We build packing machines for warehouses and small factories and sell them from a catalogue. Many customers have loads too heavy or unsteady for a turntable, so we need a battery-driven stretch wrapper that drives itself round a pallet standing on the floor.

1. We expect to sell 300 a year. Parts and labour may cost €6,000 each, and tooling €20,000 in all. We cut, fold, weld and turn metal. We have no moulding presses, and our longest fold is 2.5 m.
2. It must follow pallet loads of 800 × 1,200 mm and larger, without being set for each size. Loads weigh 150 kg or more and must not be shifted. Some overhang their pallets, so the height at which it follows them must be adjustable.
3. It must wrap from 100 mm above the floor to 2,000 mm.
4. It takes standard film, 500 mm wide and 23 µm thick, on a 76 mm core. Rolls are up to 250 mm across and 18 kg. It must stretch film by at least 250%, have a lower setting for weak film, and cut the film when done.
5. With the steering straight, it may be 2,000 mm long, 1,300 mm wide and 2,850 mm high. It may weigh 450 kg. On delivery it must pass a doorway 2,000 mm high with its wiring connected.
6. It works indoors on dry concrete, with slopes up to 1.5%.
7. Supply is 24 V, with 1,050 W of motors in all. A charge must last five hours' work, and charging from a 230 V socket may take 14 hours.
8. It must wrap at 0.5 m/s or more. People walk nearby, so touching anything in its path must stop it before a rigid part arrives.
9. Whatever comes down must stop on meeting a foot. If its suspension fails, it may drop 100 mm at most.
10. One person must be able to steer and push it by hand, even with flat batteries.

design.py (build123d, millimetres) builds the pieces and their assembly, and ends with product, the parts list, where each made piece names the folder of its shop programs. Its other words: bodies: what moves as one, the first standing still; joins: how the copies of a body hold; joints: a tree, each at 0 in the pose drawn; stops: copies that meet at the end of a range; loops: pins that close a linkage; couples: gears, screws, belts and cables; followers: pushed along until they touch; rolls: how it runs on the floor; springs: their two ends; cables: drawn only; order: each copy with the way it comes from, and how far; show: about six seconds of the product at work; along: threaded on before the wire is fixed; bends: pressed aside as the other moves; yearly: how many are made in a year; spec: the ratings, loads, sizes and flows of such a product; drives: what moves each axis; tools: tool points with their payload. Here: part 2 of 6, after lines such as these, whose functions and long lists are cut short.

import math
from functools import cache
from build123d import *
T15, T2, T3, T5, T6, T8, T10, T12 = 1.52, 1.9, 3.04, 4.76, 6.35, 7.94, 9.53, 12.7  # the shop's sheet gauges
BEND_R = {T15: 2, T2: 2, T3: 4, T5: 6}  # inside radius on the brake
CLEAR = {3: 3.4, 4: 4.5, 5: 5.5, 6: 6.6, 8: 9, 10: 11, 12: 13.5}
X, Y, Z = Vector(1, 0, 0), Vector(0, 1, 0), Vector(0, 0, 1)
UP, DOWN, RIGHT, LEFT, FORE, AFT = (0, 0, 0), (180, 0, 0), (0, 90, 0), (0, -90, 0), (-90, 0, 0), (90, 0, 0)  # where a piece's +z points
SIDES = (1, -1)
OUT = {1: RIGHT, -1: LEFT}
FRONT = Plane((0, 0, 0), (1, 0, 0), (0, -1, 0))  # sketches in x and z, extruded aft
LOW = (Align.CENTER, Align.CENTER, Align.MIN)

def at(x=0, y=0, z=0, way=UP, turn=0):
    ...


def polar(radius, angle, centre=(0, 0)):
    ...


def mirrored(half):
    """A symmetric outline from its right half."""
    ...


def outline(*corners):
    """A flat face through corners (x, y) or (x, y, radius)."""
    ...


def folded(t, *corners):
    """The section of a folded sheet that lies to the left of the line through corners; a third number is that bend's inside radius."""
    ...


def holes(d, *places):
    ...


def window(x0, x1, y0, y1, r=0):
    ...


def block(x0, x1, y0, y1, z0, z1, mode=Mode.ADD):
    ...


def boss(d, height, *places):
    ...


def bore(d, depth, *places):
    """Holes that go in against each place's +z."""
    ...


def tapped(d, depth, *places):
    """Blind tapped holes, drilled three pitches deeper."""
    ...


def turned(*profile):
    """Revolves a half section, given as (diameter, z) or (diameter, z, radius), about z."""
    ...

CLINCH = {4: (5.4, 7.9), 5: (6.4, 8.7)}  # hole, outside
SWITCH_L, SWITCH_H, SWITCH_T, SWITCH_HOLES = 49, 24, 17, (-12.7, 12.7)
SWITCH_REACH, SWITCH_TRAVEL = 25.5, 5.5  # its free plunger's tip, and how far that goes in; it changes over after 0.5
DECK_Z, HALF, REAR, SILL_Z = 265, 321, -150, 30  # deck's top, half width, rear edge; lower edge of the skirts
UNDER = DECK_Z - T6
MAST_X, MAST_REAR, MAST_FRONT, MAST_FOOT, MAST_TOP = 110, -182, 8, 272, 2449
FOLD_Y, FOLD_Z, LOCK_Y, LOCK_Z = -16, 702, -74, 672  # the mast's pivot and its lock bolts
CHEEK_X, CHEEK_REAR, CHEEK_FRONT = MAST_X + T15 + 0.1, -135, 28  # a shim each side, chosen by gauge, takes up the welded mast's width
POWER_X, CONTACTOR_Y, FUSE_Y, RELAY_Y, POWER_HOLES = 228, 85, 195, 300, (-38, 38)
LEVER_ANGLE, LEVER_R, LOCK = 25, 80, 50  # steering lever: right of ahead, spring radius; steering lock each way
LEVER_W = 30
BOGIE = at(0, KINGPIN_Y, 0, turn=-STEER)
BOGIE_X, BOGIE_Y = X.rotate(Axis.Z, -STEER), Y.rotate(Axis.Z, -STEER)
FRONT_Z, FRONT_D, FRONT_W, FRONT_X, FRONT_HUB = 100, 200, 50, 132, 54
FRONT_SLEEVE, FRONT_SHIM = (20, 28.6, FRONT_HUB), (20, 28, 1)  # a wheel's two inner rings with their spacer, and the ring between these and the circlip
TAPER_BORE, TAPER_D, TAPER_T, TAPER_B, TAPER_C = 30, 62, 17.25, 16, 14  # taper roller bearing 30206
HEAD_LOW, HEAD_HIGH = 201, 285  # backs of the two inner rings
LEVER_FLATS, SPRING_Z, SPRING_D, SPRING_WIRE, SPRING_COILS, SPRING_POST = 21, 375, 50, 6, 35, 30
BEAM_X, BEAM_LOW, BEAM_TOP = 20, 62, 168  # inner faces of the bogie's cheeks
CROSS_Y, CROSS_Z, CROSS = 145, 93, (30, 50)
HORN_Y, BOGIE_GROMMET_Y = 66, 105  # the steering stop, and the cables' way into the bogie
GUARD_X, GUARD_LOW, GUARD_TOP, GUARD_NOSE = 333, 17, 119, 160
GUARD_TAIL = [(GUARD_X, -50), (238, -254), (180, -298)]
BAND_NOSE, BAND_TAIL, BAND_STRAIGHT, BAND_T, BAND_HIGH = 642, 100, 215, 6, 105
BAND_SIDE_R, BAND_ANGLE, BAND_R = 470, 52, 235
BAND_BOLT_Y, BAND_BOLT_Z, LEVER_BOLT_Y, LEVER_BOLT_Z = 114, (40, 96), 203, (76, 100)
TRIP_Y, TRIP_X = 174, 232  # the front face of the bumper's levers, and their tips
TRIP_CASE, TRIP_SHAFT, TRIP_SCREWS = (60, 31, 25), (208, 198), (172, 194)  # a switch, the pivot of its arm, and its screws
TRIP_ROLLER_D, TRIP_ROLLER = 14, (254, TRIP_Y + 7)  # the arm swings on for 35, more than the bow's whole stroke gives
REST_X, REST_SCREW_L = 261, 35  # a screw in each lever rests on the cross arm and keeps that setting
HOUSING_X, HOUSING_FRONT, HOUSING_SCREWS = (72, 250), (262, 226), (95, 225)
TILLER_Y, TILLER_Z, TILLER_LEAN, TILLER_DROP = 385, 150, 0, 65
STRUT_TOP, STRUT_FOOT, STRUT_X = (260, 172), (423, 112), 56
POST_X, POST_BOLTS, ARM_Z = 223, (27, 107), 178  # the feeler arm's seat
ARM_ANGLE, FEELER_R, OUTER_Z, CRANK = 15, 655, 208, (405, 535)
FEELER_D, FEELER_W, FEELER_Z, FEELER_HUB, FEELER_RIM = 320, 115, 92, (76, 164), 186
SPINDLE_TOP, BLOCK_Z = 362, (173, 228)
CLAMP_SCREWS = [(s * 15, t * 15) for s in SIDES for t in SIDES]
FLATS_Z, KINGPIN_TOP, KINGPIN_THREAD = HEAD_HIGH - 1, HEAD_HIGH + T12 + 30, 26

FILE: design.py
def make_kingpin_blank():
    seat, neck, top = FLATS_Z - 1, FLATS_Z + T12, KINGPIN_TOP
    with BuildPart() as pin:
        turned((0, 72), (38, 72), (40, 73), (40, HEAD_LOW - 1), (38, HEAD_LOW), (TAPER_BORE + 0.03, HEAD_LOW), (TAPER_BORE + 0.03, HEAD_LOW + 20), (29.98, HEAD_LOW + 22), (29.98, seat - 1), (28, seat), (25, seat), (25, neck - 1), (23, neck),
               (16, neck), (16, top - KINGPIN_THREAD), (20, top - KINGPIN_THREAD), (20, top - 2), (16, top), (0, top))
    return pin.part


def make_kingpin():
    blank = make_kingpin_blank()
    with BuildPart() as pin:
        add(blank)
        bore(25, 60, at(30, 0, FRONT_Z, RIGHT))
        with Locations(at(z=FLATS_Z, turn=90 - LEVER_ANGLE)):  # two flats drive the steering lever
            with Locations(*((0, s * (LEVER_FLATS / 2 + 3)) for s in SIDES)):
                Box(30, 6, T12, align=LOW, mode=Mode.SUBTRACT)
    return pin.part


def make_steering_lever():
    with BuildPart() as lever:
        with BuildSketch():
            Circle(29)
            add(outline((0, -LEVER_W / 2), (LEVER_R + 16, -LEVER_W / 2, 14), (LEVER_R + 16, LEVER_W / 2, 14), (0, LEVER_W / 2)))
            with BuildSketch(mode=Mode.SUBTRACT):
                Circle(12.6)
                Rectangle(30, LEVER_FLATS + 0.15, mode=Mode.INTERSECT)
            holes(CLEAR[10], (LEVER_R, 0))
        extrude(amount=T12)
    return lever.part


def make_spring_post(high, d=SPRING_POST, m=10, depth=16):
    """A post with a groove for the hook of a spring; a screw holds it from below."""
    neck, half = 2 * d / 3, d / 12 + 1
    with BuildPart() as post:
        turned((0, 0), (d - 1, 0), (d, 0.5), (d, high - half), (neck, high - half), (neck, high + half), (d, high + half), (d, high + half + 3), (d - 2, high + half + 4), (0, high + half + 4))
        tapped(m, depth, at(way=DOWN))
    return post.part


def make_buffer():
    with BuildPart() as buffer:
        turned((0, -6), (8, -6), (8, 0), (30, 0), (30, 38, 3), (0, 38))
    return buffer.part


def make_front_axle():
    seat, end = FRONT_X - FRONT_HUB / 2, FRONT_X + FRONT_HUB / 2 + FRONT_SHIM[2] + 0.1
    half = [(24.9, seat - 0.5), (23.9, seat), (19.96, seat), (19.96, end), (19, end), (19, end + 1.3), (19.96, end + 1.3), (19.96, end + 5), (18, end + 6)]
    with BuildPart() as axle:
        turned((0, -end - 6), *((d, -z) for d, z in half[::-1]), *half, (0, end + 6))
    return axle.part


def make_front_rim():
    """With the outer rings and seals of its two 6204 bearings."""
    face = FRONT_HUB / 2
    with BuildPart() as rim:
        half = [(FRONT_SLEEVE[1] + 0.1, face - 0.5), (47, face - 0.5), (47, face), (62, face, 2), (66, 5, 3), (130, 5, 5), (136, FRONT_W / 2 - 2), (146, FRONT_W / 2 - 2)]
        turned(*half, *((p[0], -p[1], *p[2:]) for p in half[::-1]))
    return rim.part


def tiller_point(ahead, up):
    """y and z in the bogie of a point given along the tiller from its pivot."""
    return polar(up, 90 - TILLER_LEAN, polar(ahead, -TILLER_LEAN, (TILLER_Y, TILLER_Z)))


def make_bogie_cheek():
    """Its horn stops the tiller upright; the edge under its nose stops the tiller's strut pin when it is pulled down."""
    reach = math.dist(STRUT_FOOT, (TILLER_Y, TILLER_Z))
    down = math.degrees(math.atan2(STRUT_FOOT[1] - TILLER_Z, STRUT_FOOT[0] - TILLER_Y)) - TILLER_DROP
    stop = lambda r: polar(6, down - 90, polar(r, down, (TILLER_Y, TILLER_Z)))
    with BuildPart() as cheek:
        with BuildSketch(Plane.YZ):
            add(outline((-32, BEAM_LOW, 10), (CROSS_Y + 60, BEAM_LOW, 30), stop(reach + 12), (*stop(26), 6), (*tiller_point(30, -30), 26), (*tiller_point(30, 22), 6), tiller_point(STEM_BACK, 36), tiller_point(STEM_BACK, 52),
                        (TILLER_Y - 10, TILLER_Z + 46, 20), (STRUT_TOP[0] - 12, STRUT_TOP[1] + 18, 20), (STRUT_TOP[0] - 45, BEAM_TOP + 4, 20), (-32, BEAM_TOP + 4, 10)))
            holes(25.2, (0, FRONT_Z))
            holes(12, (TILLER_Y, TILLER_Z))
            holes(12.2, STRUT_TOP)
            window(CROSS_Y - CROSS[0] / 2 - 0.1, CROSS_Y + CROSS[0] / 2 + 0.1, CROSS_Z - CROSS[1] / 2 - 0.1, CROSS_Z + CROSS[1] / 2 + 0.1)
        extrude(amount=T6)
    return cheek.part


def make_bogie_top():
    with BuildPart() as top:
        with BuildSketch():
            add(outline((-BEAM_X, HORN_Y + T12), (BEAM_X, HORN_Y + T12), (BEAM_X, 210), (-BEAM_X, 210)))
            holes(25, (0, BOGIE_GROMMET_Y))
        extrude(amount=T6)
    return top.part


def make_steering_horn():
    with BuildPart() as horn:
        with BuildSketch(FRONT):
            add(outline(*mirrored([(BEAM_X, FRONT_Z, 3), (BEAM_X, UNDER - 2, 1)])))
        extrude(amount=-T12)
    return horn.part


def box_tube(width, high, wall):
    RectangleRounded(width, high, wall + 1)
    RectangleRounded(width - 2 * wall, high - 2 * wall, 1, mode=Mode.SUBTRACT)


def make_cross_arm():
    with BuildPart() as arm:
        with BuildSketch(Plane.YZ):
            Rectangle(*CROSS)
        extrude(amount=GUARD_X - T3, both=True)
        tapped(5, 8, *(at(s * x, 0, CROSS[1] / 2) for s in SIDES for x in HOUSING_SCREWS))
    return arm.part


def make_guard():
    """Turned over, it is the left one."""
    half = (GUARD_TOP - GUARD_LOW) / 2
    with BuildPart() as guard:
        with BuildSketch():
            add(folded(T3, *GUARD_TAIL[::-1], (GUARD_X, GUARD_NOSE)))
        extrude(amount=half, both=True)
        bore(CLEAR[6], T3, *(at(GUARD_X, BAND_BOLT_Y, z - GUARD_LOW - half, RIGHT) for z in BAND_BOLT_Z))
    return guard.part


def make_guard_top():
    with BuildPart() as top:
        with BuildSketch():
            add(folded(24, GUARD_TAIL[2], (*GUARD_TAIL[1], 4), (*GUARD_TAIL[0], 4), (GUARD_X, GUARD_NOSE)))
        extrude(amount=T3 / 2, both=True)
    return top.part


def make_arm_post():
    back, low = CROSS_Y - CROSS[0] / 2, CROSS_Z - CROSS[1] / 2
    with BuildPart() as post:
        with BuildSketch(Plane.YZ):
            add(outline((10, ARM_Z - 22, 6), (30, low, 10), (back, low), (back, ARM_Z + 22, 10), (10, ARM_Z + 22, 6)))
            holes(10, *((y, ARM_Z) for y in POST_BOLTS))
        extrude(amount=T12)
    return post.part


def make_post_gusset():
    """Two of them brace the arm's post against the cross arm."""
    with BuildPart() as gusset:
        with BuildSketch():
            add(outline((0, 0), (0, -88), (10, -88), (70, -10), (70, 0)))
        extrude(amount=T8)
    return gusset.part


def bow(t, inset, tail):
    """The bumper's bow: a side arc, a short straight and a nose arc each side; inset is measured from the rubber's outside."""
    half, nose = GUARD_X + T15 + BAND_T - inset, BAND_NOSE - inset
    tangent = math.tan(math.radians(BAND_ANGLE))
    knee = BAND_STRAIGHT + (BAND_SIDE_R - inset) * math.tan(math.radians(BAND_ANGLE / 2))
    return folded(t, *mirrored([(half, tail), (half, knee, BAND_SIDE_R - inset - t), (half - (nose - knee) * tangent, nose, BAND_R - inset - t)]))


def make_bumper_spring():
    with BuildPart() as band:
        with BuildSketch(Plane.XY.offset(GUARD_LOW)):
            add(bow(T15, BAND_T, BAND_TAIL))
        extrude(amount=BAND_HIGH)
        bore(CLEAR[6], T15, *(at(s * (GUARD_X + T15), y, z, OUT[s]) for s in SIDES for y, zs in ((BAND_BOLT_Y, BAND_BOLT_Z), (LEVER_BOLT_Y, LEVER_BOLT_Z)) for z in zs))
    return band.part


def make_bumper_rubber():
    with BuildPart() as band:
        with BuildSketch(Plane.XY.offset(GUARD_LOW)):
            add(bow(BAND_T, 0, GUARD_NOSE - 20))
        extrude(amount=BAND_HIGH)
        bore(12, BAND_T, *(at(s * (GUARD_X + T15 + BAND_T), LEVER_BOLT_Y, z, OUT[s]) for s in SIDES for z in LEVER_BOLT_Z))
    return band.part


def make_bumper_lever():
    """A knock on the bow bulges its sides; this lever swings forward, past its switch's case, and turns the switch's arm. Turned over, it is the left one."""
    half = (LEVER_BOLT_Z[1] - LEVER_BOLT_Z[0]) / 2
    with BuildPart() as lever:
        with BuildSketch():
            add(folded(T3, (TRIP_X, TRIP_Y - T3), (GUARD_X, TRIP_Y - T3), (GUARD_X, BAND_STRAIGHT)))
        extrude(amount=half + 12, both=True)
        bore(CLEAR[6], T3, *(at(GUARD_X, LEVER_BOLT_Y, s * half, RIGHT) for s in SIDES))
        bore(6, T3, *(at(REST_X, TRIP_Y, s * half, FORE) for s in SIDES))
    return lever.part


def make_trip_switch():
    """Its arm's pivot is the z axis, and its back lies on z = 0."""
    length, width, high = TRIP_CASE
    with BuildPart() as switch:
        with BuildSketch():
            with Locations((12 - length / 2, 0)):
                RectangleRounded(length, width, 3)
            holes(4.3, *((x - TRIP_SHAFT[0], 0) for x in TRIP_SCREWS))
        extrude(amount=-high)
        bore(7.1, 15, at(z=-high, way=DOWN))
    return switch.part


def make_trip_arm():
    reach, under = math.dist(TRIP_SHAFT, TRIP_ROLLER), -TRIP_CASE[2] - 2
    with BuildPart() as arm:
        boss(7, 16.9, at(z=under))
        with BuildSketch(Plane.XY.offset(under)):
            with Locations((reach / 2, 0)):
                SlotCenterToCenter(reach, 11)
        extrude(amount=-5)
        boss(TRIP_ROLLER_D, 12, at(reach, 0, under - 17))
    return arm.part


def make_switch_housing(side=1):
    (x0, x1), (y0, y1), top = HOUSING_X, HOUSING_FRONT, CROSS_Z + CROSS[1] / 2 + T2
    slant, length = math.degrees(math.atan2(y1 - y0, x1 - x0)), math.hypot(x1 - x0, y1 - y0)
    x, y = HOUSING_SCREWS[1], CROSS_Y
    ear = [(x - 14, y + 5, 3), (x - 14, y - 13, 12), (x + 14, y - 13, 12), (x + 14, y + 7, 3)]
    with BuildPart() as housing:
        with BuildSketch(Plane((x0, y0, 0), Y.rotate(Axis.Z, slant), X.rotate(Axis.Z, slant))):
            add(folded(T2, (0, top - 52), (0, top), (-10, top)))
        extrude(amount=length)
        with BuildSketch(Plane.XY.offset(top - T2)):
            add(outline(polar(10, slant - 90, (x0, y0)), (x0 - 2, y - 11, 4), *ear, (x1 - 2, y + 7, 4), polar(10, slant - 90, (x1, y1))))
            holes(CLEAR[5], *((x, CROSS_Y) for x in HOUSING_SCREWS))
            holes(CLEAR[4], *((x, TRIP_SHAFT[1]) for x in TRIP_SCREWS))
        extrude(amount=T2)
        if side < 0:
            mirror(about=Plane.YZ, mode=Mode.REPLACE)
    return housing.part


# ---------------------------------------------------------------- tiller (its origin is its pivot, z along the stem)
TILLER = BOGIE * at(0, TILLER_Y, TILLER_Z, (-TILLER_LEAN, 0, 0))
TILLER_AHEAD, TILLER_UP = BOGIE_Y.rotate(Axis((0, 0, 0), BOGIE_X), -TILLER_LEAN), Z.rotate(Axis((0, 0, 0), BOGIE_X), -TILLER_LEAN)
STEM_X, STEM_BACK, STEM_FRONT, STEM_LOW, STEM_TOP, STEM_SEAM = 30, 45, 85, -30, 826, 570
LOOP_D, LOOP_X, LOOP_Z, LOOP_R = 16, 119, (604, 806), 32
TILLER_BUTTONS, COVER_SCREWS = (776, 728), (755, 655)
FOOT_PIN = polar(math.dist(STRUT_FOOT, (TILLER_Y, TILLER_Z)), math.degrees(math.atan2(STRUT_FOOT[1] - TILLER_Z, STRUT_FOOT[0] - TILLER_Y)) + TILLER_LEAN)
STRUT_L = math.dist(STRUT_TOP, STRUT_FOOT)
STRUT_TILT = math.degrees(math.atan2(STRUT_TOP[1] - STRUT_FOOT[1], STRUT_FOOT[0] - STRUT_TOP[0]))
STRUT_WAY = BOGIE_Y.rotate(Axis((0, 0, 0), BOGIE_X), -STRUT_TILT)
STRUTS = [BOGIE * at(s * STRUT_X, *STRUT_TOP, (-90 - STRUT_TILT, 0, 0)) for s in SIDES]


def make_tiller_stem():
    with BuildPart() as stem:
        with BuildSketch(Plane.XY.offset(STEM_LOW)):
            add(folded(T3, (STEM_X, STEM_BACK), (STEM_X, STEM_FRONT), (-STEM_X, STEM_FRONT), (-STEM_X, STEM_BACK)))
        extrude(amount=STEM_TOP - STEM_LOW)
        bore(22.3, T3, *(at(0, STEM_FRONT, z, FORE) for z in TILLER_BUTTONS))
        bore(4, T3, *(at(s * STEM_X, STEM_BACK + 13, z, OUT[s]) for s in SIDES for z in COVER_SCREWS))
    return stem.part


def make_tiller_back():
    with BuildPart() as back:
        block(T3 - STEM_X, STEM_X - T3, 0, T3, STEM_LOW + 25, STEM_SEAM)
    return back.part


def make_tiller_cover():
    with BuildPart() as cover:
        with BuildSketch(Plane.XY.offset(STEM_SEAM + 1)):
            add(folded(T15, (T3 - STEM_X, 20), (T3 - STEM_X, 0), (STEM_X - T3, 0), (STEM_X - T3, 20)))
        extrude(amount=STEM_TOP - STEM_SEAM - 2)
        bore(2.7, T15, *(at(s * (STEM_X - T3), 13, z, OUT[s]) for s in SIDES for z in COVER_SCREWS))
    return cover.part


def make_tiller_cap():
    with BuildPart() as cap:
        with BuildSketch():
            add(outline((-STEM_X, STEM_BACK - 2, 2), (STEM_X, STEM_BACK - 2, 2), (STEM_X, STEM_FRONT, 7), (-STEM_X, STEM_FRONT, 7)))
        extrude(amount=T3)
    return cap.part


def make_tiller_loop():
    with BuildPart() as loop:
        with BuildLine(Plane.XZ) as path:
            FilletPolyline((STEM_X, LOOP_Z[0]), (LOOP_X, LOOP_Z[0]), (LOOP_X, LOOP_Z[1]), (STEM_X, LOOP_Z[1]), radius=LOOP_R)
        with BuildSketch(Plane((STEM_X, 0, LOOP_Z[0]), z_dir=X)):
            Circle(LOOP_D / 2)
            holes(LOOP_D - 4, (0, 0))
        sweep(path=path.line)
    return loop.part


def make_tiller_fork(side=1):
    """One half; the two are welded together in front of the stem"""
    x, front = STEM_X + T5, STEM_FRONT + T5 + 2
    with BuildPart() as fork:
        with BuildSketch(Plane.XY.offset(-56)):
            add(folded(T5, (x, -22), (x, front), (0, front)))
        extrude(amount=78)
        with BuildSketch(Plane.YZ):
            add(outline((-22, 22, 14), (-22, -14, 14), (FOOT_PIN[0] - 8, -56, 10), (FOOT_PIN[0] + 14, -56, 10), (front - 24, STEM_LOW, 8), (front + 1, STEM_LOW), (front + 1, 22)))
            holes(12.2, FOOT_PIN)
            holes(12, (0, 0))
        extrude(amount=x, mode=Mode.INTERSECT)
        if side < 0:
            mirror(about=Plane.YZ, mode=Mode.REPLACE)
    return fork.part


def make_tiller_pin():
    grip = 2 * (STEM_X + T5) + 0.3
    with BuildPart() as pin:
        turned((0, 4), (18, 4), (20, 3), (20, 0), (11.95, 0), (11.95, -grip), (11.5, -grip), (11.5, -grip - 1.1), (11.95, -grip - 1.1), (11.95, -grip - 4), (10, -grip - 5), (0, -grip - 5))
    return pin.part


def make_strut_pin():
    seat, end = STRUT_X - 3.2, STRUT_X + 3.2
    half = [(12, seat - 0.5), (11, seat), (7.95, seat), (7.95, end), (7.6, end), (7.6, end + 0.9), (7.95, end + 0.9), (7.95, end + 5), (6, end + 6)]
    with BuildPart() as pin:
        turned((0, -end - 6), *((d, -z) for d, z in half[::-1]), *half, (0, end + 6))
    return pin.part


def strut_eye(z, way):
    boss(15, 6, at(-3, 0, z, RIGHT))
    block(-3, 3, -4, 4, z, z + way * 13)
    bore(8.1, 6, at(3, 0, z, RIGHT))


def make_strut_tube():
    with BuildPart() as tube:
        turned((0, 11), (15, 11, 3), (15, 106, 1), (6.06, 106), (6.06, 32), (0, 32))
        strut_eye(0, 1)
    return tube.part


def make_strut_rod():
    with BuildPart() as rod:
        boss(6, STRUT_L - 11 - 82, at(z=82))
        strut_eye(STRUT_L, -1)
    return rod.part


# ---------------------------------------------------------------- feeler (x runs out along its arm from the kingpin)
ARM_TUBE = (40, 40, 3)
FLANGE_X = POST_X + T12 + T8


def make_arm_flange():
    with BuildPart() as flange:
        with BuildSketch(Plane.YZ):
            add(outline((11, -25, 6), (123, -25, 6), (123, 22, 6), (11, 22, 6)))
            holes(CLEAR[10], *((y, 0) for y in POST_BOLTS))
        extrude(amount=T8)
    return flange.part


def make_inner_arm():
    with BuildPart() as arm:
        with BuildSketch(Plane.YZ.offset(150)):
            box_tube(*ARM_TUBE)
        extrude(amount=CRANK[0] + 60 - 150)
        split(bisect_by=Plane(polar(FLANGE_X, -ARM_ANGLE), z_dir=X.rotate(Axis.Z, -ARM_ANGLE)), keep=Keep.TOP)
    return arm.part


def make_outer_arm():
    with BuildPart() as arm:
        with BuildSketch(Plane.YZ.offset(CRANK[0] + 65)):
            box_tube(*ARM_TUBE)
        extrude(amount=FEELER_R - 25 - CRANK[0] - 65)
    return arm.part


CRANK_R, CRANK_TOP = 80, 252


def make_crank_plate():
    """The leaf-shaped plates that step the arm up."""
    with BuildPart() as plate:
        with BuildSketch(FRONT):
            add(outline((CRANK[0], ARM_Z - 19, 4), (CRANK[1], ARM_Z - 30, 78), (CRANK[1], CRANK_TOP - 10, 4), (CRANK[0] + 8, CRANK_TOP - 10, CRANK_R - 16)))
        extrude(amount=T3 / 2, both=True)
    return plate.part


def make_crank_cover():
    """It closes the step from above, and ends just over the inner arm."""
    r, turn, top = CRANK_R - 16, 70, CRANK_TOP - 10
    tangent = r * math.tan(math.radians(turn / 2))
    corner = (CRANK[0] + 66.6 - tangent, top)
    with BuildPart() as cover:
        with BuildSketch(FRONT):
            add(folded(T3, (CRANK[1] - 2, top), (*corner, r - T3), polar(tangent + 1, 180 + turn, corner)))
        extrude(amount=ARM_TUBE[0] / 2, both=True)
    return cover.part


def make_feeler_block():
    with BuildPart() as end:
        block(-25, 25, -25, 25, *BLOCK_Z)
        bore(25, BLOCK_Z[1] - BLOCK_Z[0], at(z=BLOCK_Z[1]))
        bore(CLEAR[10], 25, at(0, 25, sum(BLOCK_Z) / 2, FORE))
        tapped(5, 10, *(at(x, 25, sum(BLOCK_Z) / 2 + z, FORE) for x, z in CLAMP_SCREWS))
    return end.part


def make_clamp_plate():
    """The nut of the clamp knob."""
    with BuildPart() as plate:
        with BuildSketch():
            RectangleRounded(44, 44, 6)
            holes(10, (0, 0))
            holes(CLEAR[5], *CLAMP_SCREWS)
        extrude(amount=T8)
    return plate.part


DIMPLES = [sum(BLOCK_Z) / 2 + 22 * k for k in range(5)]  # turned over in its block, the spindle carries the feeler above the arm at these heights; it is drawn fixed in one


def make_feeler_spindle():
    low, high = FEELER_HUB[0] - 0.3, FEELER_HUB[1]
    with BuildPart() as spindle:
        turned((0, low - 7), (18, low - 7), (19.96, low - 6), (19.96, low - 1.3), (19, low - 1.3), (19, low), (19.96, low), (19.96, high), (23.9, high), (24.9, high + 0.5), (24.9, SPINDLE_TOP - 26), (16, SPINDLE_TOP - 20), (16, SPINDLE_TOP), (0, SPINDLE_TOP))
        tapped(8, 16, at(z=SPINDLE_TOP))
        with Locations(*(at(0, 24.9 / 2, z, FORE) for z in DIMPLES)):  # seats for the clamp knob's tip
            add(Solid.revolve(Plane.XZ * outline((0, 0), (5.25, 0), (5.25, -2), (0, -5.15)), 360, Axis.Z), mode=Mode.SUBTRACT)
    return spindle.part


def make_feeler_rim():
    low, high = (z - FEELER_Z for z in FEELER_HUB)
    with BuildPart() as rim:
        turned((20, low), (42, low), (42, -2), (156, -2, 6), (162, -40), (FEELER_RIM - 4, -46), (FEELER_RIM, -44), (168, -37), (168, 37), (FEELER_RIM, 44), (FEELER_RIM - 4, 46), (162, 40), (156, 2, 6), (42, 2), (42, high, 2), (20, high))
        boss(8, 52, at(*polar(58, 25), 0))  # valve
    return rim.part


def make_feeler_tyre():
    """A turf tyre: four rows of blocks."""
    half, count = FEELER_W / 2, 36
    side = [(168, 37), (FEELER_RIM, 44), (220, half, 30), (FEELER_D - 12, half, 26)]
    with BuildPart() as tyre:
        turned(*side, *((p[0], -p[1], *p[2:]) for p in side[::-1]))
        for s in SIDES:
            for shift, profile in ((0.25, [(150, 2), (160, 2), (160, 20), (150, 20)]), (0.75, [(150, 24), (159.5, 24), (158, half - 8, 10), (136, half + 1), (134, half - 6)])):
                lug = Solid.extrude(Plane.XZ.offset(-10.5) * outline(*((p[0], s * p[1], *p[2:]) for p in profile)), (0, -21, 0))
                with PolarLocations(0, count, (shift + 0.25 * s) * 360 / count):
                    add(lug)
    return tyre.part


# ---------------------------------------------------------------- mast and lift
MAST_IN, WALL_Y, LIP_Y = MAST_X - T3, MAST_FRONT - T3, MAST_REAR + T3  # inner faces: sides, front, lips
SLOT_X = (53, 70)  # the two slots between centre strip and lips
RAIL_Y = -128  # the track's front face; the track is 2.5 wider than the rollers, which are set to it by their eccentric studs
RAIL_Z = (350, 2350)  # at each end of the lift two side rollers' screws stand beyond the rails, where a key reaches them through the mast's open foot or top
TRAVEL = 1700
CHAIN_PITCH, CHAIN_LINKS, SPROCKET_N, CHAIN_Y, SPROCKET_Z = 12.7, 334, 15, -30, 350  # 08B-1
CHAIN_ROLLER, SPROCKET_D = 8.51, 66.2
SPROCKET_R = CHAIN_PITCH / 2 / math.sin(math.pi / SPROCKET_N)
IDLER_Z = SPROCKET_Z + (CHAIN_LINKS - SPROCKET_N) * CHAIN_PITCH / 2
GEARBOX_BOLTS = [(s * 38, SPROCKET_Z + t * 34) for s in SIDES for t in SIDES]
TRUNK_HOLE, PANEL_HOLE, CHARGER_HOLE = (-78, 600), (-52, 1330), (-72, 900)  # cable holes: x, z in the front wall; y, z in the left side
HATCH_X, HATCH_Z, HATCH_LAP = (14, 92), (440, 580), 10  # in the front wall, under the hood: with the lift down it shows the chain's two connecting links and the fall catch
HATCH_SCREWS = [(x, z) for x in (HATCH_X[0] + HATCH_LAP, HATCH_X[1] - HATCH_LAP) for z in (HATCH_Z[0] - HATCH_LAP, HATCH_Z[1] + HATCH_LAP)]
EYE_Y, BEACON, TENSION_Y = -87, (-60, -34), WALL_Y - 10
CAP_SCREWS = [(s * (MAST_IN - 10), EYE_Y + 69 * k) for s in SIDES for k in (1, 0, -1)]
STRIP_SCREWS, STRIP_TOP_Z, STRAP_Z, STRAP_TOP = (-33, 33), 2432, 292, 352
LIMIT_X, LIMIT_Z, LIMIT_SCREWS = -88, 2198, (2183, 2162)
NUT_BAR_Y, NUT_BAR_Z = -50, (1200, 1400, 1660)  # tapped bars in the mast, for the control box and its terminal block
PANEL_SCREWS = [(NUT_BAR_Y + y, z) for y in POWER_HOLES for z in NUT_BAR_Z[::2]]
CHARGER_X, CHARGER_Y, CHARGER_Z, CHARGER_FLANGE = -162, (-122, -24), (881, 1105), 23
CHARGER_SCREW_Y, CHARGER_SCREW_Z = (CHARGER_Y[0] - 16, CHARGER_Y[1] + 16), (901, 1030)
CHARGER_SCREWS = [(y, z) for y in CHARGER_SCREW_Y for z in CHARGER_SCREW_Z]
CHARGER_FIX = (-143, (935, 1043))
CAP_Z = MAST_TOP + T6
TERMINAL_SCREWS = [(NUT_BAR_Y + y, NUT_BAR_Z[1]) for y in POWER_HOLES]
LIFT_BUFFERS = [(s * 40, -140) for s in SIDES]
JACK_SCREWS = [(s * 18, TENSION_Y - 2) for s in SIDES]  # they bear on the tension bar, and its bolt is drawn tight against them
DRAG_X, DRAG_Y, DRAG_R, DRAG_Z, DRAG_SECTION = 8, -80, 70, 440, (20, 36)  # the energy chain to the carriage: the middle of its loop with the lift down, and its links
DRAG_ENDS, DRAG_SCREWS = (at(DRAG_X - DRAG_R, DRAG_Y, 1440), at(DRAG_X + DRAG_R, DRAG_Y, 470)), (38, 54)  # on the mast, and on the trolley
FENCE_X, FENCE_Y, FENCE_Z = (-46, 50), -52, (400, 2425)  # a sheet between the lift chain and all cables, up to beyond the top sprocket
TIE_Y, TIE_HOLE, TIE_RISE = -12, 6.4, 3  # cable ties snap into the fence's far side
LOOM_TIES, LEAD_TIES = (20, (760, 1000, 1240, 1480)), (5.2, (1700, 1920, 2140, 2360))  # the bundle's diameter and the ties' heights: the loom, and the beacon's lead
RACK_X, RACK_ROOT, RACK_PITCH, RACK_Z, RACK_TEETH = 92, 100, 25, 730, 60  # the fall catch drops into these teeth
LOW_RACK_Z, LOW_RACK_TEETH = 470, 7  # they go on below the pivot's pad, whose top is a ledge too
ANCHOR_LINKS = (10, 14)  # the chain's ends are pinned to the trolley so many pitches above the sprocket


def make_mast_shell(side=-1):
    """The left side with most of the front, or the right side; a dressed weld joins them"""
    corners = [(side * SLOT_X[1], MAST_REAR), (side * MAST_X, MAST_REAR), (side * MAST_X, MAST_FRONT), (SLOT_X[1], MAST_FRONT)]
    with BuildPart() as shell:
        with BuildSketch(Plane.XY.offset(MAST_FOOT)):
            add(folded(T3, *corners[::side]))
        extrude(amount=MAST_TOP - MAST_FOOT)
        bore(CLEAR[12], T3, *(at(side * MAST_X, y, z, OUT[side]) for y, z in ((FOLD_Y, FOLD_Z), (LOCK_Y, LOCK_Z))))
        bore(CLEAR[5], T3, at(-side * LIMIT_X, MAST_REAR, STRAP_Z, AFT))
        with BuildSketch(FRONT.offset(-MAST_FRONT)):
            with Locations((sum(HATCH_X) / 2, sum(HATCH_Z) / 2)):
                RectangleRounded(HATCH_X[1] - HATCH_X[0], HATCH_Z[1] - HATCH_Z[0], 8)
        extrude(amount=T3, mode=Mode.SUBTRACT)
        bore(5, T3, *(at(x, MAST_FRONT, z, FORE) for x, z in HATCH_SCREWS))
        if side < 0:
            bore(50.3, T3, at(0, MAST_FRONT, SPROCKET_Z, FORE))
            bore(CLEAR[8], T3, *(at(x, MAST_FRONT, z, FORE) for x, z in GEARBOX_BOLTS))
            bore(30, T3, at(TRUNK_HOLE[0], MAST_FRONT, TRUNK_HOLE[1], FORE), at(-MAST_X, *PANEL_HOLE, LEFT), at(-MAST_X, *CHARGER_HOLE, LEFT))
            bore(CLEAR[5], T3, *(at(-MAST_X, y, z, LEFT) for y, z in PANEL_SCREWS + TERMINAL_SCREWS))
            bore(CLEAR[4], T3, *(at(-MAST_X, y, z, LEFT) for y, z in CHARGER_SCREWS))
            bore(5, T3, *(at(LIMIT_X, MAST_REAR, z, AFT) for z in LIMIT_SCREWS))
    return shell.part

def make_hatch_cover():
    with BuildPart() as cover:
        with BuildSketch(FRONT):
            with Locations((sum(HATCH_X) / 2, sum(HATCH_Z) / 2)):
                RectangleRounded(HATCH_X[1] - HATCH_X[0] + 16, HATCH_Z[1] - HATCH_Z[0] + 4 * HATCH_LAP, 6)
            holes(CLEAR[5], *HATCH_SCREWS)
        extrude(amount=-T15)
    return cover.part


def make_mast_rail():
    """With the lip it makes the trolley's track; turned over, it is the left one."""
    with BuildPart() as rail:
        with BuildSketch():
            add(outline((0, 0), (30, 0), (30, 3), (3, 3), (3, 30), (0, 30)))
        extrude(amount=(RAIL_Z[1] - RAIL_Z[0]) / 2, both=True)
    return rail.part


def make_pivot_pad():
    with BuildPart() as pad:
        with BuildSketch(Plane.YZ):
            add(outline((LOCK_Y - 20, LOCK_Z - 24, 8), (FOLD_Y + 16, LOCK_Z - 24, 8), (FOLD_Y + 16, FOLD_Z + 24, 8), (LOCK_Y - 20, FOLD_Z + 24, 8)))
            holes(12, (FOLD_Y, FOLD_Z), (LOCK_Y, LOCK_Z))
        extrude(amount=T12)
    return pad.part


def make_pivot_bush():
    high = CHEEK_X + T8 + 0.3 - MAST_X
    with BuildPart() as bush:
        turned((12.5, 0), (17, 0), (18, 0.5), (18, high - 0.5), (17, high), (12.5, high))
    return bush.part


def make_cap_lug():
    with BuildPart() as lug:
        with BuildSketch():
            add(outline((-10, -80), (10, -80), (10, 80), (-10, 80)))
            holes(6, *((0, y - EYE_Y) for _, y in CAP_SCREWS[:3]))
        extrude(amount=T8)
    return lug.part


def make_nut_bar(m, span, width, t):
    """It gives two screws a full thread behind the mast's wall."""
    with BuildPart() as bar:
        with BuildSketch():
            RectangleRounded(span + width, width, 2)
            holes(m, *((s * span / 2, 0) for s in SIDES))
        extrude(amount=t)
    return bar.part


def make_cable_hanger(x0, x1):
    """It carries an end of the energy chain, whose middle is x = 0."""
    with BuildPart() as hanger:
        with BuildSketch(FRONT):
            add(outline((x0, DRAG_SCREWS[0] - 12), (x1, DRAG_SCREWS[0] - 12), (x1, DRAG_SCREWS[1] + 12), (x0, DRAG_SCREWS[1] + 12)))
            holes(5, *((0, z) for z in DRAG_SCREWS))
        extrude(amount=-T6)
    return hanger.part


MAST_HANGER = (-MAST_IN - DRAG_X + DRAG_R, 11)


def make_drag_end():
    """An end link of the energy chain, with its lug."""
    thick, wide = DRAG_SECTION
    with BuildPart() as end:
        Box(thick, wide, 30, align=LOW)
        Box(thick - 6, wide - 10, 30, align=LOW, mode=Mode.SUBTRACT)
        block(-thick / 2, thick / 2, wide / 2 - 3, wide / 2, 30, DRAG_SCREWS[1] + 8)
        bore(CLEAR[5], 3, *(at(0, wide / 2, z, FORE) for z in DRAG_SCREWS))
    return end.part


def make_drag_chain():
    (thick, wide), (fixed, moving), end = DRAG_SECTION, (place.position for place in DRAG_ENDS), make_drag_end()
    with BuildPart() as chain:
        for t, w, mode in ((thick, wide, Mode.ADD), (thick - 6, wide - 10, Mode.SUBTRACT)):
            r, low = DRAG_R - t / 2, DRAG_Z - DRAG_R - t / 2
            with BuildSketch(FRONT.offset(-DRAG_Y)):
                add(folded(t, (fixed.X - t / 2, fixed.Z), (fixed.X - t / 2, low, r), (moving.X + t / 2, low, r), (moving.X + t / 2, moving.Z)))
            extrude(amount=w / 2, both=True, mode=mode)
        add(DRAG_ENDS[0] * end)
    return chain.part


def make_chain_fence():
    with BuildPart() as fence:
        with BuildSketch(Plane.XY.offset(FENCE_Z[0])):
            add(folded(T15, (FENCE_X[0], WALL_Y), (FENCE_X[0], FENCE_Y), (FENCE_X[1], FENCE_Y)))
        extrude(amount=FENCE_Z[1] - FENCE_Z[0])
        block(HATCH_X[0], FENCE_X[1], FENCE_Y, FENCE_Y + T15, FENCE_Z[0], HATCH_Z[1], Mode.SUBTRACT)  # room to push the connecting links in from behind
        bore(TIE_HOLE, T15, *(at(FENCE_X[0], TIE_Y, z, LEFT) for z in LOOM_TIES[1] + LEAD_TIES[1]))
    return fence.part


def make_cable_tie(d):
    """Drawn closed round d, along x; its hollow barb snaps through the fence, whose face is z = 0."""
    with BuildPart() as tie:
        turned((4, -T15 - 4), (5, -T15 - 4), (TIE_HOLE + 1, -T15), (TIE_HOLE - 0.2, -T15), (TIE_HOLE - 0.2, 0), (14, 0), (13, 1), (6, 1), (6, 2.5), (0, 2.5), (0, 1), (4, 1))
        boss(d + 2.6, 4.8, at(-2.4, 0, TIE_RISE + d / 2, RIGHT))
        bore(d, 4.8, at(2.4, 0, TIE_RISE + d / 2, RIGHT))
    return tie.part


def make_catch_rack(count=RACK_TEETH):
    teeth = [p for k in range(count) for z in [k * RACK_PITCH] for p in ((RACK_ROOT, z), (RACK_X, z + RACK_PITCH - 5), (RACK_X, z + RACK_PITCH))]
    with BuildPart() as rack:
        with BuildSketch(FRONT):
            add(outline((MAST_IN, 0), *teeth, (MAST_IN, count * RACK_PITCH)))
        extrude(amount=T6 / 2, both=True)
    return rack.part


def make_mast_cap():
    with BuildPart() as cap:
        with BuildSketch():
            add(outline(*mirrored([(MAST_X, MAST_REAR, 5), (MAST_X, MAST_FRONT, 5)])))
            holes(CLEAR[6], *CAP_SCREWS)
            holes(10, (0, EYE_Y))
            holes(CLEAR[10], (0, TENSION_Y - 2))
            holes(8, *LIFT_BUFFERS, *JACK_SCREWS)
            holes(22.3, BEACON)
        extrude(amount=T6)
    return cap.part


def make_strip_lug():
    with BuildPart() as lug:
        with BuildSketch(FRONT):
            add(outline((-45, STRIP_TOP_Z - 12, 4), (45, STRIP_TOP_Z - 12, 4), (45, MAST_TOP), (-45, MAST_TOP)))
            holes(6, *((x, STRIP_TOP_Z) for x in STRIP_SCREWS))
        extrude(amount=T6)
    return lug.part


def make_centre_strip():
    x = SLOT_X[0]
    with BuildPart() as strip:
        with BuildSketch(Plane.XY.offset(MAST_FOOT + 3)):
            add(folded(T2, (-x, MAST_REAR + 20), (-x, MAST_REAR, 3), (x, MAST_REAR, 3), (x, MAST_REAR + 20)))
        extrude(amount=MAST_TOP - MAST_FOOT - 4)
        bore(CLEAR[6], T2, *(at(x, MAST_REAR, STRIP_TOP_Z, AFT) for x in STRIP_SCREWS))
        bore(CLINCH[5][0], T2, *(at(x, MAST_REAR, STRAP_Z, AFT) for x in STRIP_SCREWS))
    return strip.part


def make_foot_strap():
    """It ties the lips and the strip together and closes the mast's foot; its ledge trips the lower limit switch and stops the trolley."""
    with BuildPart() as strap:
        with BuildSketch(Plane.YZ):
            add(folded(T3, (REAR - 2, MAST_FOOT - 4), (MAST_REAR, MAST_FOOT - 4), (MAST_REAR, STRAP_TOP), (MAST_REAR - 25, STRAP_TOP)))
        extrude(amount=MAST_X - 8, both=True)
        bore(CLEAR[5], T3, *(at(x, MAST_REAR - T3, STRAP_Z, AFT) for x in (*STRIP_SCREWS, LIMIT_X, -LIMIT_X)))
    return strap.part


def make_limit_bracket():
    with BuildPart() as bracket:
        with BuildSketch(Plane.YZ):
            add(folded(T3, (MAST_REAR, LIMIT_Z - 74), (MAST_REAR, LIMIT_Z + T3), (MAST_REAR - 12, LIMIT_Z + T3)))
        extrude(amount=14, both=True)
        with BuildSketch(Plane.XY.offset(LIMIT_Z)):
            add(outline(*mirrored([(18, MAST_REAR - 25, 12), (18, MAST_REAR - 10, 1), (14, MAST_REAR - 10)])))
        extrude(amount=T3)
        with BuildSketch(FRONT.offset(-MAST_REAR)):
            with Locations((0, LIMIT_Z - 39)):
                SlotOverall(56, CLEAR[5], rotation=90)
        extrude(amount=T3, mode=Mode.SUBTRACT)
    return bracket.part


def make_eye_bolt():
    """DIN 580, M10; it raises the mast, not the machine."""
    with BuildPart() as eye:
        turned((0, -17), (10, -17), (10, 0), (25, 0), (25, 4), (16, 10), (0, 10))
        with Locations(at(z=24, way=RIGHT)):
            Torus(17.5, 5)
    return eye.part


def make_beacon_base():
    with BuildPart() as base:
        turned((0, -18), (22, -18), (22, 0), (50, 0), (50, 48), (0, 48))
    return base.part


def make_beacon_lens():
    with BuildPart() as lens:
        turned((44, 0), (50, 0), (50, 51), (44, 51))
    return lens.part


def make_beacon_top():
    with BuildPart() as top:
        turned((0, 0), (50, 0), (50, 16, 4), (0, 16))
    return top.part


def make_lift_motor():
    """Worm gearbox with its motor and brake upright, to the left of the hatch; its face is y = 0 and its shaft's axis z = 0."""
    with BuildPart() as motor:
        with BuildSketch(FRONT):
            add(outline((-72, -50, 10), (52, -50, 10), (52, 56, 10), (-72, 56, 10)))
        extrude(amount=-82)
        boss(50, T3, at(way=AFT))
        boss(80, 170, at(-36, 43, 56))
        boss(68, 36, at(-36, 43, 226))
        bore(20.1, 60, at(0, -T3, 0, AFT))
        bore(8, 16, *(at(x, 0, z - SPROCKET_Z, AFT) for x, z in GEARBOX_BOLTS))
    return motor.part


def make_lift_shaft():
    """It points aft from the gearbox's face."""
    with BuildPart() as shaft:
        boss(19.99, 100, at(z=-56.9))
        with BuildSketch(Plane.YZ.offset(6.5)):
            with Locations((0, 27)):
                SlotOverall(25, 6, rotation=90)
        extrude(amount=4, mode=Mode.SUBTRACT)
    return shaft.part


def sprocket_gap():
    """The gap between two teeth, ISO 606, along +x."""
    seat, flank, half = 0.505 * CHAIN_ROLLER, 0.12 * CHAIN_ROLLER * (SPROCKET_N + 2), 70 - 45 / SPROCKET_N
    end, centre = polar(seat, 180 - half, (SPROCKET_R, 0)), polar(seat + flank, 180 - half, (SPROCKET_R, 0))
    far, r = math.hypot(*centre), SPROCKET_D / 2 + 0.3
    tip = polar(r, math.degrees(math.atan2(centre[1], centre[0]) - math.acos((far ** 2 + r ** 2 - flank ** 2) / (2 * far * r))))
    with BuildSketch(mode=Mode.PRIVATE) as gap:
        with BuildLine():
            ThreePointArc(end, (SPROCKET_R - seat, 0), (end[0], -end[1]))
            RadiusArc((end[0], -end[1]), (tip[0], -tip[1]), flank)
            Polyline((tip[0], -tip[1]), (r + 1, -tip[1]), (r + 1, tip[1]), tip)
            RadiusArc(tip, end, flank)
        make_face()
    return gap.sketch


def make_sprocket(driving):
    gap, root, tip = sprocket_gap(), SPROCKET_D - CHAIN_PITCH, 3.6 - 0.13 * CHAIN_PITCH
    hub = [(45, 3.6), (45, 24.4), (20, 24.4), (20, -3.6)] if driving else [(24.1, 3.6), (24.1, -3.6)]
    with BuildPart() as sprocket:
        turned((root, -3.6), (SPROCKET_D, -tip), (SPROCKET_D, tip), (root, 3.6), *hub)
        with BuildSketch():
            with PolarLocations(0, SPROCKET_N):
                add(gap)
        extrude(amount=3.6, both=True, mode=Mode.SUBTRACT)
        if driving:
            block(0, 12.8, -3, 3, -4, 25, Mode.SUBTRACT)
            bore(6, 23.5, at(23, 0, 14, RIGHT), at(0, 23, 14, FORE))
    return sprocket.part


def make_idler_hub():
    """The sprocket's wide inner ring."""
    reach = WALL_Y - 20 - CHAIN_Y
    with BuildPart() as hub:
        turned((12.1, -reach), (28, -reach), (28, -3.7), (24, -3.7), (24, 3.7), (28, 3.7), (28, 9), (12.1, 9))
    return hub.part


def make_tension_bar():
    """It carries the top sprocket, and slides on the mast's wall."""
    with BuildPart() as bar:
        block(-25, 25, -10, 10, -18, 58)
        bore(12, 20, at(0, 10, 0, FORE))
        tapped(10, 30, at(0, -2, 58))
    return bar.part


def make_chain():
    """Two rows of plates and the rollers, round the sprockets at y = 0 and y = span. Two connecting links pin its ends to the anchor; its plates are drawn closed"""
    span = IDLER_Z - SPROCKET_Z
    run = span / CHAIN_PITCH

    def roller(k):
        side, k = (1, k) if k < CHAIN_LINKS / 2 else (-1, k - CHAIN_LINKS / 2)
        x, y = (SPROCKET_R, k * CHAIN_PITCH) if k <= run else polar(SPROCKET_R, (k - run) * 360 / SPROCKET_N, (0, span))
        return (x, y) if side > 0 else (-x, span - y)

    with BuildPart() as chain:
        with BuildSketch(Plane.XY.offset(3.9), Plane.XY.offset(-8.5)):
            with Locations((0, span / 2)):
                SlotCenterToCenter(span, 2 * SPROCKET_R + 11.8, rotation=90)
                SlotCenterToCenter(span, 2 * SPROCKET_R - 11.8, rotation=90, mode=Mode.SUBTRACT)
        extrude(amount=4.6)
        boss(8.5, 7.8, *(at(*roller(k), -3.9) for k in range(CHAIN_LINKS) if not ANCHOR_LINKS[0] <= k <= ANCHOR_LINKS[1]))
        boss(4.45, 7.8, *(at(*roller(k), -3.9) for k in ANCHOR_LINKS))
    return chain.part


# ---------------------------------------------------------------- trolley
TROLLEY_X, TROLLEY_Z, WEB_Y, WEB_Z = 58.3, (STRAP_TOP, 610), -143, (300, MAST_TOP - 38 - TRAVEL)
GUIDE_D, GUIDE_W, GUIDE_OFF, GUIDE_PLAY, ECCENTRIC = 48.4, 18, 15, 0.1, 1.5  # each stud is turned in the mast until its roller touches, and only then clamped
GUIDE_Z, SIDE_GUIDE_Z = (392, 584), (326, 672)
SIDE_GUIDE_WAY = (1, -1)  # the lower studs' screws stand above their axes and the upper ones' below, so that each tommy hole faces an open end of the mast
GUIDE_Y = (RAIL_Y - GUIDE_D / 2 - GUIDE_PLAY, LIP_Y + GUIDE_D / 2 + GUIDE_PLAY)  # the carriage's overhang holds the lower rollers on the rails and the upper on the lips
SIDE_GUIDE_X = MAST_IN - GUIDE_D / 2 - GUIDE_PLAY
CARRIAGE_FRONT = -216
FACE_Y = CARRIAGE_FRONT + T8
LEDGE_Z, LEDGE_Y, CARRIAGE_BOLTS = 596, MAST_REAR - 4, [(s * 35, -198) for s in SIDES]  # the carriage is built on a bench, hooked on, and bolted from above
HOOK_X, HOOK_Z, HOOK_HIGH, HOOK_LIFT, HOOK_TAB = 40, 385, 13, 14, 11
SWITCH_X, SWITCH_PRESS = -93, 3.5  # each limit switch is pressed so far when the trolley reaches its stop
SWITCH_Z = (STRAP_TOP + SWITCH_REACH - SWITCH_PRESS, LIMIT_Z - TRAVEL - SWITCH_REACH + SWITCH_PRESS)
ANCHOR_Z, ANCHOR_SPAN = SPROCKET_Z + sum(ANCHOR_LINKS) / 2 * CHAIN_PITCH, (ANCHOR_LINKS[1] - ANCHOR_LINKS[0]) * CHAIN_PITCH
CATCH_Y, CATCH_PIVOT, CATCH_TIP, CATCH_SWING = CHAIN_Y - 4, (72, 0), (86, -45), 18  # the face of the catch's plate; x from the mast's middle and z from the anchor's
CATCH_STOP_R, CATCH_STOP_ANGLE, CATCH_PINS = 28, 112, ((50, -18), (50, -88))
CATCH_STOP = polar(CATCH_STOP_R, CATCH_STOP_ANGLE, CATCH_PIVOT)
CATCH_SPRING = (1.6, 12, 24)  # wire, outside, coils: 54 N with the catch open, 40 N in the rack
FEED_X, FEED_Z = TROLLEY_X + 3, (622, 644)  # the glands for the signal cable and the stretch motor's
GUIDES = [*(at(s * (TROLLEY_X + T6), y, z, OUT[s], 90 + 90 * s) for s in SIDES for y, z in zip(GUIDE_Y, GUIDE_Z)), *(at(s * SIDE_GUIDE_X, WEB_Y, z, AFT, 90 * way) for s in SIDES for z, way in zip(SIDE_GUIDE_Z, SIDE_GUIDE_WAY))]
STUD_SEAT = GUIDE_OFF + 5


def make_trolley_side():
    with BuildPart() as side:
        with BuildSketch(Plane.YZ):
            add(outline((FACE_Y, TROLLEY_Z[0]), (WEB_Y, TROLLEY_Z[0]), (WEB_Y, TROLLEY_Z[1]), (FACE_Y, TROLLEY_Z[1])))
            holes(8.2, *((y, z + ECCENTRIC) for y, z in zip(GUIDE_Y, GUIDE_Z)))
        extrude(amount=T6 / 2, both=True)
    return side.part


def make_trolley_web():
    waist, ear = TROLLEY_X + T6 + 5, 98
    with BuildPart() as web:
        with BuildSketch(FRONT):
            add(outline(*mirrored([(ear, WEB_Z[0], 8), (ear, SIDE_GUIDE_Z[0] + 20, 8), (waist, SIDE_GUIDE_Z[0] + 34, 8), (waist, TROLLEY_Z[1] - 4, 8), (ear, TROLLEY_Z[1] + 26, 8), (ear, WEB_Z[1], 8)])))
            holes(8.2, *((s * SIDE_GUIDE_X, z + way * ECCENTRIC) for s in SIDES for z, way in zip(SIDE_GUIDE_Z, SIDE_GUIDE_WAY)))
            holes(16, *((FEED_X, z) for z in FEED_Z))
        extrude(amount=-T6)
    return web.part


def make_trolley_face():
    x, wing = TROLLEY_X + T6 + 8, SWITCH_X - 21
    with BuildPart() as face:
        with BuildSketch(FRONT):
            add(outline((wing, TROLLEY_Z[0], 6), (x, TROLLEY_Z[0], 6), (x, LEDGE_Z, 6), (-x, LEDGE_Z, 6), (-x, SWITCH_Z[1] + 14, 6), (wing, SWITCH_Z[1] + 14, 6)))
            for s in SIDES:
                window(s * HOOK_X - T8 / 2 - 0.5, s * HOOK_X + T8 / 2 + 0.5, HOOK_Z - 1, HOOK_Z + HOOK_HIGH + HOOK_LIFT + 2, 1)
            holes(4, *((SWITCH_X + x, z) for x in SWITCH_HOLES for z in SWITCH_Z))
        extrude(amount=-T8)
    return face.part


def make_trolley_ledge():
    with BuildPart() as ledge:
        block(-TROLLEY_X, TROLLEY_X, FACE_Y, LEDGE_Y, LEDGE_Z - T12, LEDGE_Z)
        bore(8, T12, *(at(x, y, LEDGE_Z) for x, y in CARRIAGE_BOLTS))
    return ledge.part


def make_chain_anchor():
    """It lies between the plates of the chain's right run like an inner link, and takes the pins of both ends.
    The chain's pull holds it against its stop; if the chain goes slack, its spring swings its tail into the rack."""
    x, half, (tail, low) = SPROCKET_R - 5.9, ANCHOR_SPAN / 2 + 5.9, CATCH_TIP
    with BuildPart() as anchor:
        with BuildSketch(FRONT):
            add(outline((x, -half, 5.5), (58, -half, 6), (tail - 14, low, 2), (tail, low), (tail, 41, 8), (50, 41, 6), (42, half, 6), (x, half, 5.5)))
            holes(4.5, *((SPROCKET_R, s * ANCHOR_SPAN / 2) for s in SIDES))
            holes(10.2, CATCH_PIVOT)
            holes(6, CATCH_PINS[0])
            SlotArc(Edge.make_three_point_arc(*(polar(CATCH_STOP_R, CATCH_STOP_ANGLE - a, CATCH_PIVOT) for a in (0.4, CATCH_SWING / 2, CATCH_SWING - 0.4))), 10.4, mode=Mode.SUBTRACT)
        extrude(amount=T6 / 2, both=True)
    return anchor.part


def make_catch_plate():
    with BuildPart() as plate:
        with BuildSketch(FRONT):
            add(outline((40, 42, 6), (40, CATCH_PINS[1][1] - 10, 6), (62, CATCH_PINS[1][1] - 10, 6), (85, -14, 10), (85, 42, 6)))
            holes(8, CATCH_PIVOT)
            holes(9.98, CATCH_STOP)
            holes(6, CATCH_PINS[1])
        extrude(amount=T8)
    return plate.part


def make_anchor_arm():
    """It stands in line with the trolley's right side."""
    with BuildPart() as arm:
        with BuildSketch(Plane.YZ):
            add(outline((WEB_Y + T6, -60), (CATCH_Y - T8, -42), (CATCH_Y - T8, 40), (WEB_Y + T6, 60)))
        extrude(amount=T6)
    return arm.part


TROLLEY_HANGER = (TROLLEY_X + T6 - DRAG_X - DRAG_R, 11)
TOMMY = at(-13, 0, 10, LEFT)  # the hole in a guide stud by which it is turned


def make_guide_stud_blank():
    """Its collar keeps the roller on its bearing."""
    end = STUD_SEAT + 8.1
    with BuildPart() as stud:
        turned((0, 0), (17, 0), (18, 0.5), (18, 6), (26, 6), (26, GUIDE_OFF - 0.8), (16, GUIDE_OFF - 0.8), (16, STUD_SEAT), (11.99, STUD_SEAT), (11.99, end), (11.5, end), (11.5, end + 1.1), (11.99, end + 1.1), (11.99, end + 3.4), (11, end + 3.9), (0, end + 3.9))
    return stud.part


def make_guide_stud():
    """Its screw, set with thread lock, stands off its axis."""
    blank = make_guide_stud_blank()
    with BuildPart() as stud:
        add(blank)
        tapped(8, 12, at(ECCENTRIC, way=DOWN))
        bore(4, 6, TOMMY)
    return stud.part


def make_guide_roller():
    with BuildPart() as roller:
        turned((23, 0), (GUIDE_D - 3, 0), (GUIDE_D, 1.5), (GUIDE_D, GUIDE_W - 1.5), (GUIDE_D - 3, GUIDE_W), (29, GUIDE_W), (27.92, GUIDE_W - 0.5), (27.92, 5), (23, 5))
    return roller.part


def make_bearing_ring(size, outer):
    bore_d, split_d, outside, width = {6001: (12, 17.1, 28, 8), 6204: (20, 28.6, 47, 14)}[size]
    with BuildPart() as ring:
        low, high = (split_d + 0.1, outside) if outer else (bore_d, split_d)
        turned((low, 0), (high, 0), (high, width), (low, width))
    return ring.part


# ---------------------------------------------------------------- control box and charger
PANEL_X, PANEL_Y, PANEL_Z, PANEL_KNEE = -202, (-168, 19), (1112, 1679), 1175
PANEL_RIM = -MAST_X - T2 - 2.5  # the box's open edge
GASKET_T, GASKET_W, PANEL_LAP = 4, 8, 2  # the rim sinks 1.5 into a foam gasket; gasket and back plate stand out beyond it
PANEL_MID = -73
FOIL_Y, FOIL_Z = (-152, 8), (1184, 1652)
STOP_Z, BUTTON_Z, BUTTON_PITCH, KEY_Z, KNOB_Z, DISPLAY_Z = 1223, 1284, 38, 1352, 1397, 1629
KEYPADS = [(1577, 46, (-36, 0, 36), (-4,)), (1509, 76, (-36, 0, 36), (-19, 16)), (1442, 40, (-36, 36), (-2,))]  # middle, height, keys across, keys up
HINGE_Z, HINGE_L, HINGE_SCREWS = (1267, 1527), 74, ((-143, -24), (-137, 0), (-143, 24))
HINGE_PIN, PANEL_SWING = (-MAST_X - 4.5, PANEL_Y[1] + 4.5), 110
LOCK_SCREW, PANEL_LUGS = (-122, 1414), (-169, -141)
TAB_Y = PANEL_Y[0] + T15 + 0.6  # the box swings past its screw's lug with this play
BOARD, BOARD_Z, BOARD_HOLES = (130, 170), 1530, [(s * 59, t * 79) for s in (-1, 0, 1) for t in (-1, 0, 1) if s or t]
PLUGS = {"supply": (-46, -68), "outputs": (-15, -68), "drives": (30, -68), "sensors": (57, 39), "knob": (-57, -46), "buttons": (-57, -20), "keys": (-57, 22), "display": (-57, 56)}  # on the board
FOIL_X = PANEL_X - 0.5


def panel_holes(place):
    """The openings that the box's face and its foil share."""
    bore(22.3, 4, *(place(PANEL_MID, z) for z in (STOP_Z, KEY_Z)), *(place(PANEL_MID + k * BUTTON_PITCH, BUTTON_Z) for k in (-1, 0, 1)))
    bore(10.2, 4, place(PANEL_MID, KNOB_Z))
    for pad in KEYPADS:  # for the keypads' tails
        bore(12, 4, place(PANEL_MID + 18, pad[0]))
    with Locations(place(PANEL_MID, DISPLAY_Z)):
        Box(20, 36, 8, mode=Mode.SUBTRACT)


def make_control_box():
    """Its seams and reliefs are welded shut and dressed."""
    (y0, y1), (z0, z1), bend = PANEL_Y, PANEL_Z, BEND_R[T15] + T15
    slope = (PANEL_KNEE - z0) / (PANEL_RIM - PANEL_X)
    short = T15 * math.sin(math.atan(slope))  # the underside's square edge ends level with the rim
    with BuildPart() as box:
        with BuildSketch(FRONT.offset(-y1 + T15 + 0.6)):  # top, face and sloping underside
            add(folded(T15, (PANEL_RIM, z1), (PANEL_X, z1), (PANEL_X, PANEL_KNEE), (PANEL_RIM - short, z0 + slope * short)))
        extrude(amount=y1 - y0 - 2 * T15 - 1.2)
        for y in (y0, y1 - bend - 1):  # reliefs at the corners
            block(PANEL_X, PANEL_X + bend + 1.5, y, y + bend + 1, PANEL_KNEE - 2, z1, Mode.SUBTRACT)
            with Locations(at(PANEL_X, y, PANEL_KNEE, (0, math.degrees(math.atan(slope)), 0))):
                Box(18, bend + 1, 10, align=(Align.CENTER, Align.MIN, Align.CENTER), mode=Mode.SUBTRACT)
        with BuildSketch(Plane.XY.offset(PANEL_KNEE + 5)):  # the bends to its sides
            add(folded(T15, (PANEL_X + bend + 1.5, y1), (PANEL_X, y1), (PANEL_X, y0), (PANEL_X + bend + 1.5, y0)))
        extrude(amount=z1 - PANEL_KNEE - 10)
        with BuildSketch(FRONT.offset(-y1), FRONT.offset(-y0 - T15)):
            add(outline((PANEL_X + bend + 1.5, z1), (PANEL_X + bend + 1.5, PANEL_KNEE - slope * (bend + 1.5)), (PANEL_RIM, z0), (PANEL_RIM, z1)))
        extrude(amount=T15)
        panel_holes(lambda y, z: at(PANEL_X, y, z, LEFT))
        bore(CLINCH[4][0], T15, *(at(x, y1, z + dz, FORE) for z in HINGE_Z for x, dz in HINGE_SCREWS))
        bore(CLEAR[5], T15, at(LOCK_SCREW[0], y0, LOCK_SCREW[1], AFT))
    return box.part


def panel_outline():
    """What the box's back and its gasket share: the rim and a margin, notched for the hinges."""
    (y0, y1), (z0, z1) = PANEL_Y, PANEL_Z
    with Locations(((y0 + y1) / 2, (z0 + z1) / 2)):
        RectangleRounded(y1 - y0 + 2 * PANEL_LAP, z1 - z0 + 2 * PANEL_LAP, 3)
    for z in HINGE_Z:
        window(y1, y1 + PANEL_LAP, z - HINGE_L / 2 - 1, z + HINGE_L / 2 + 1)
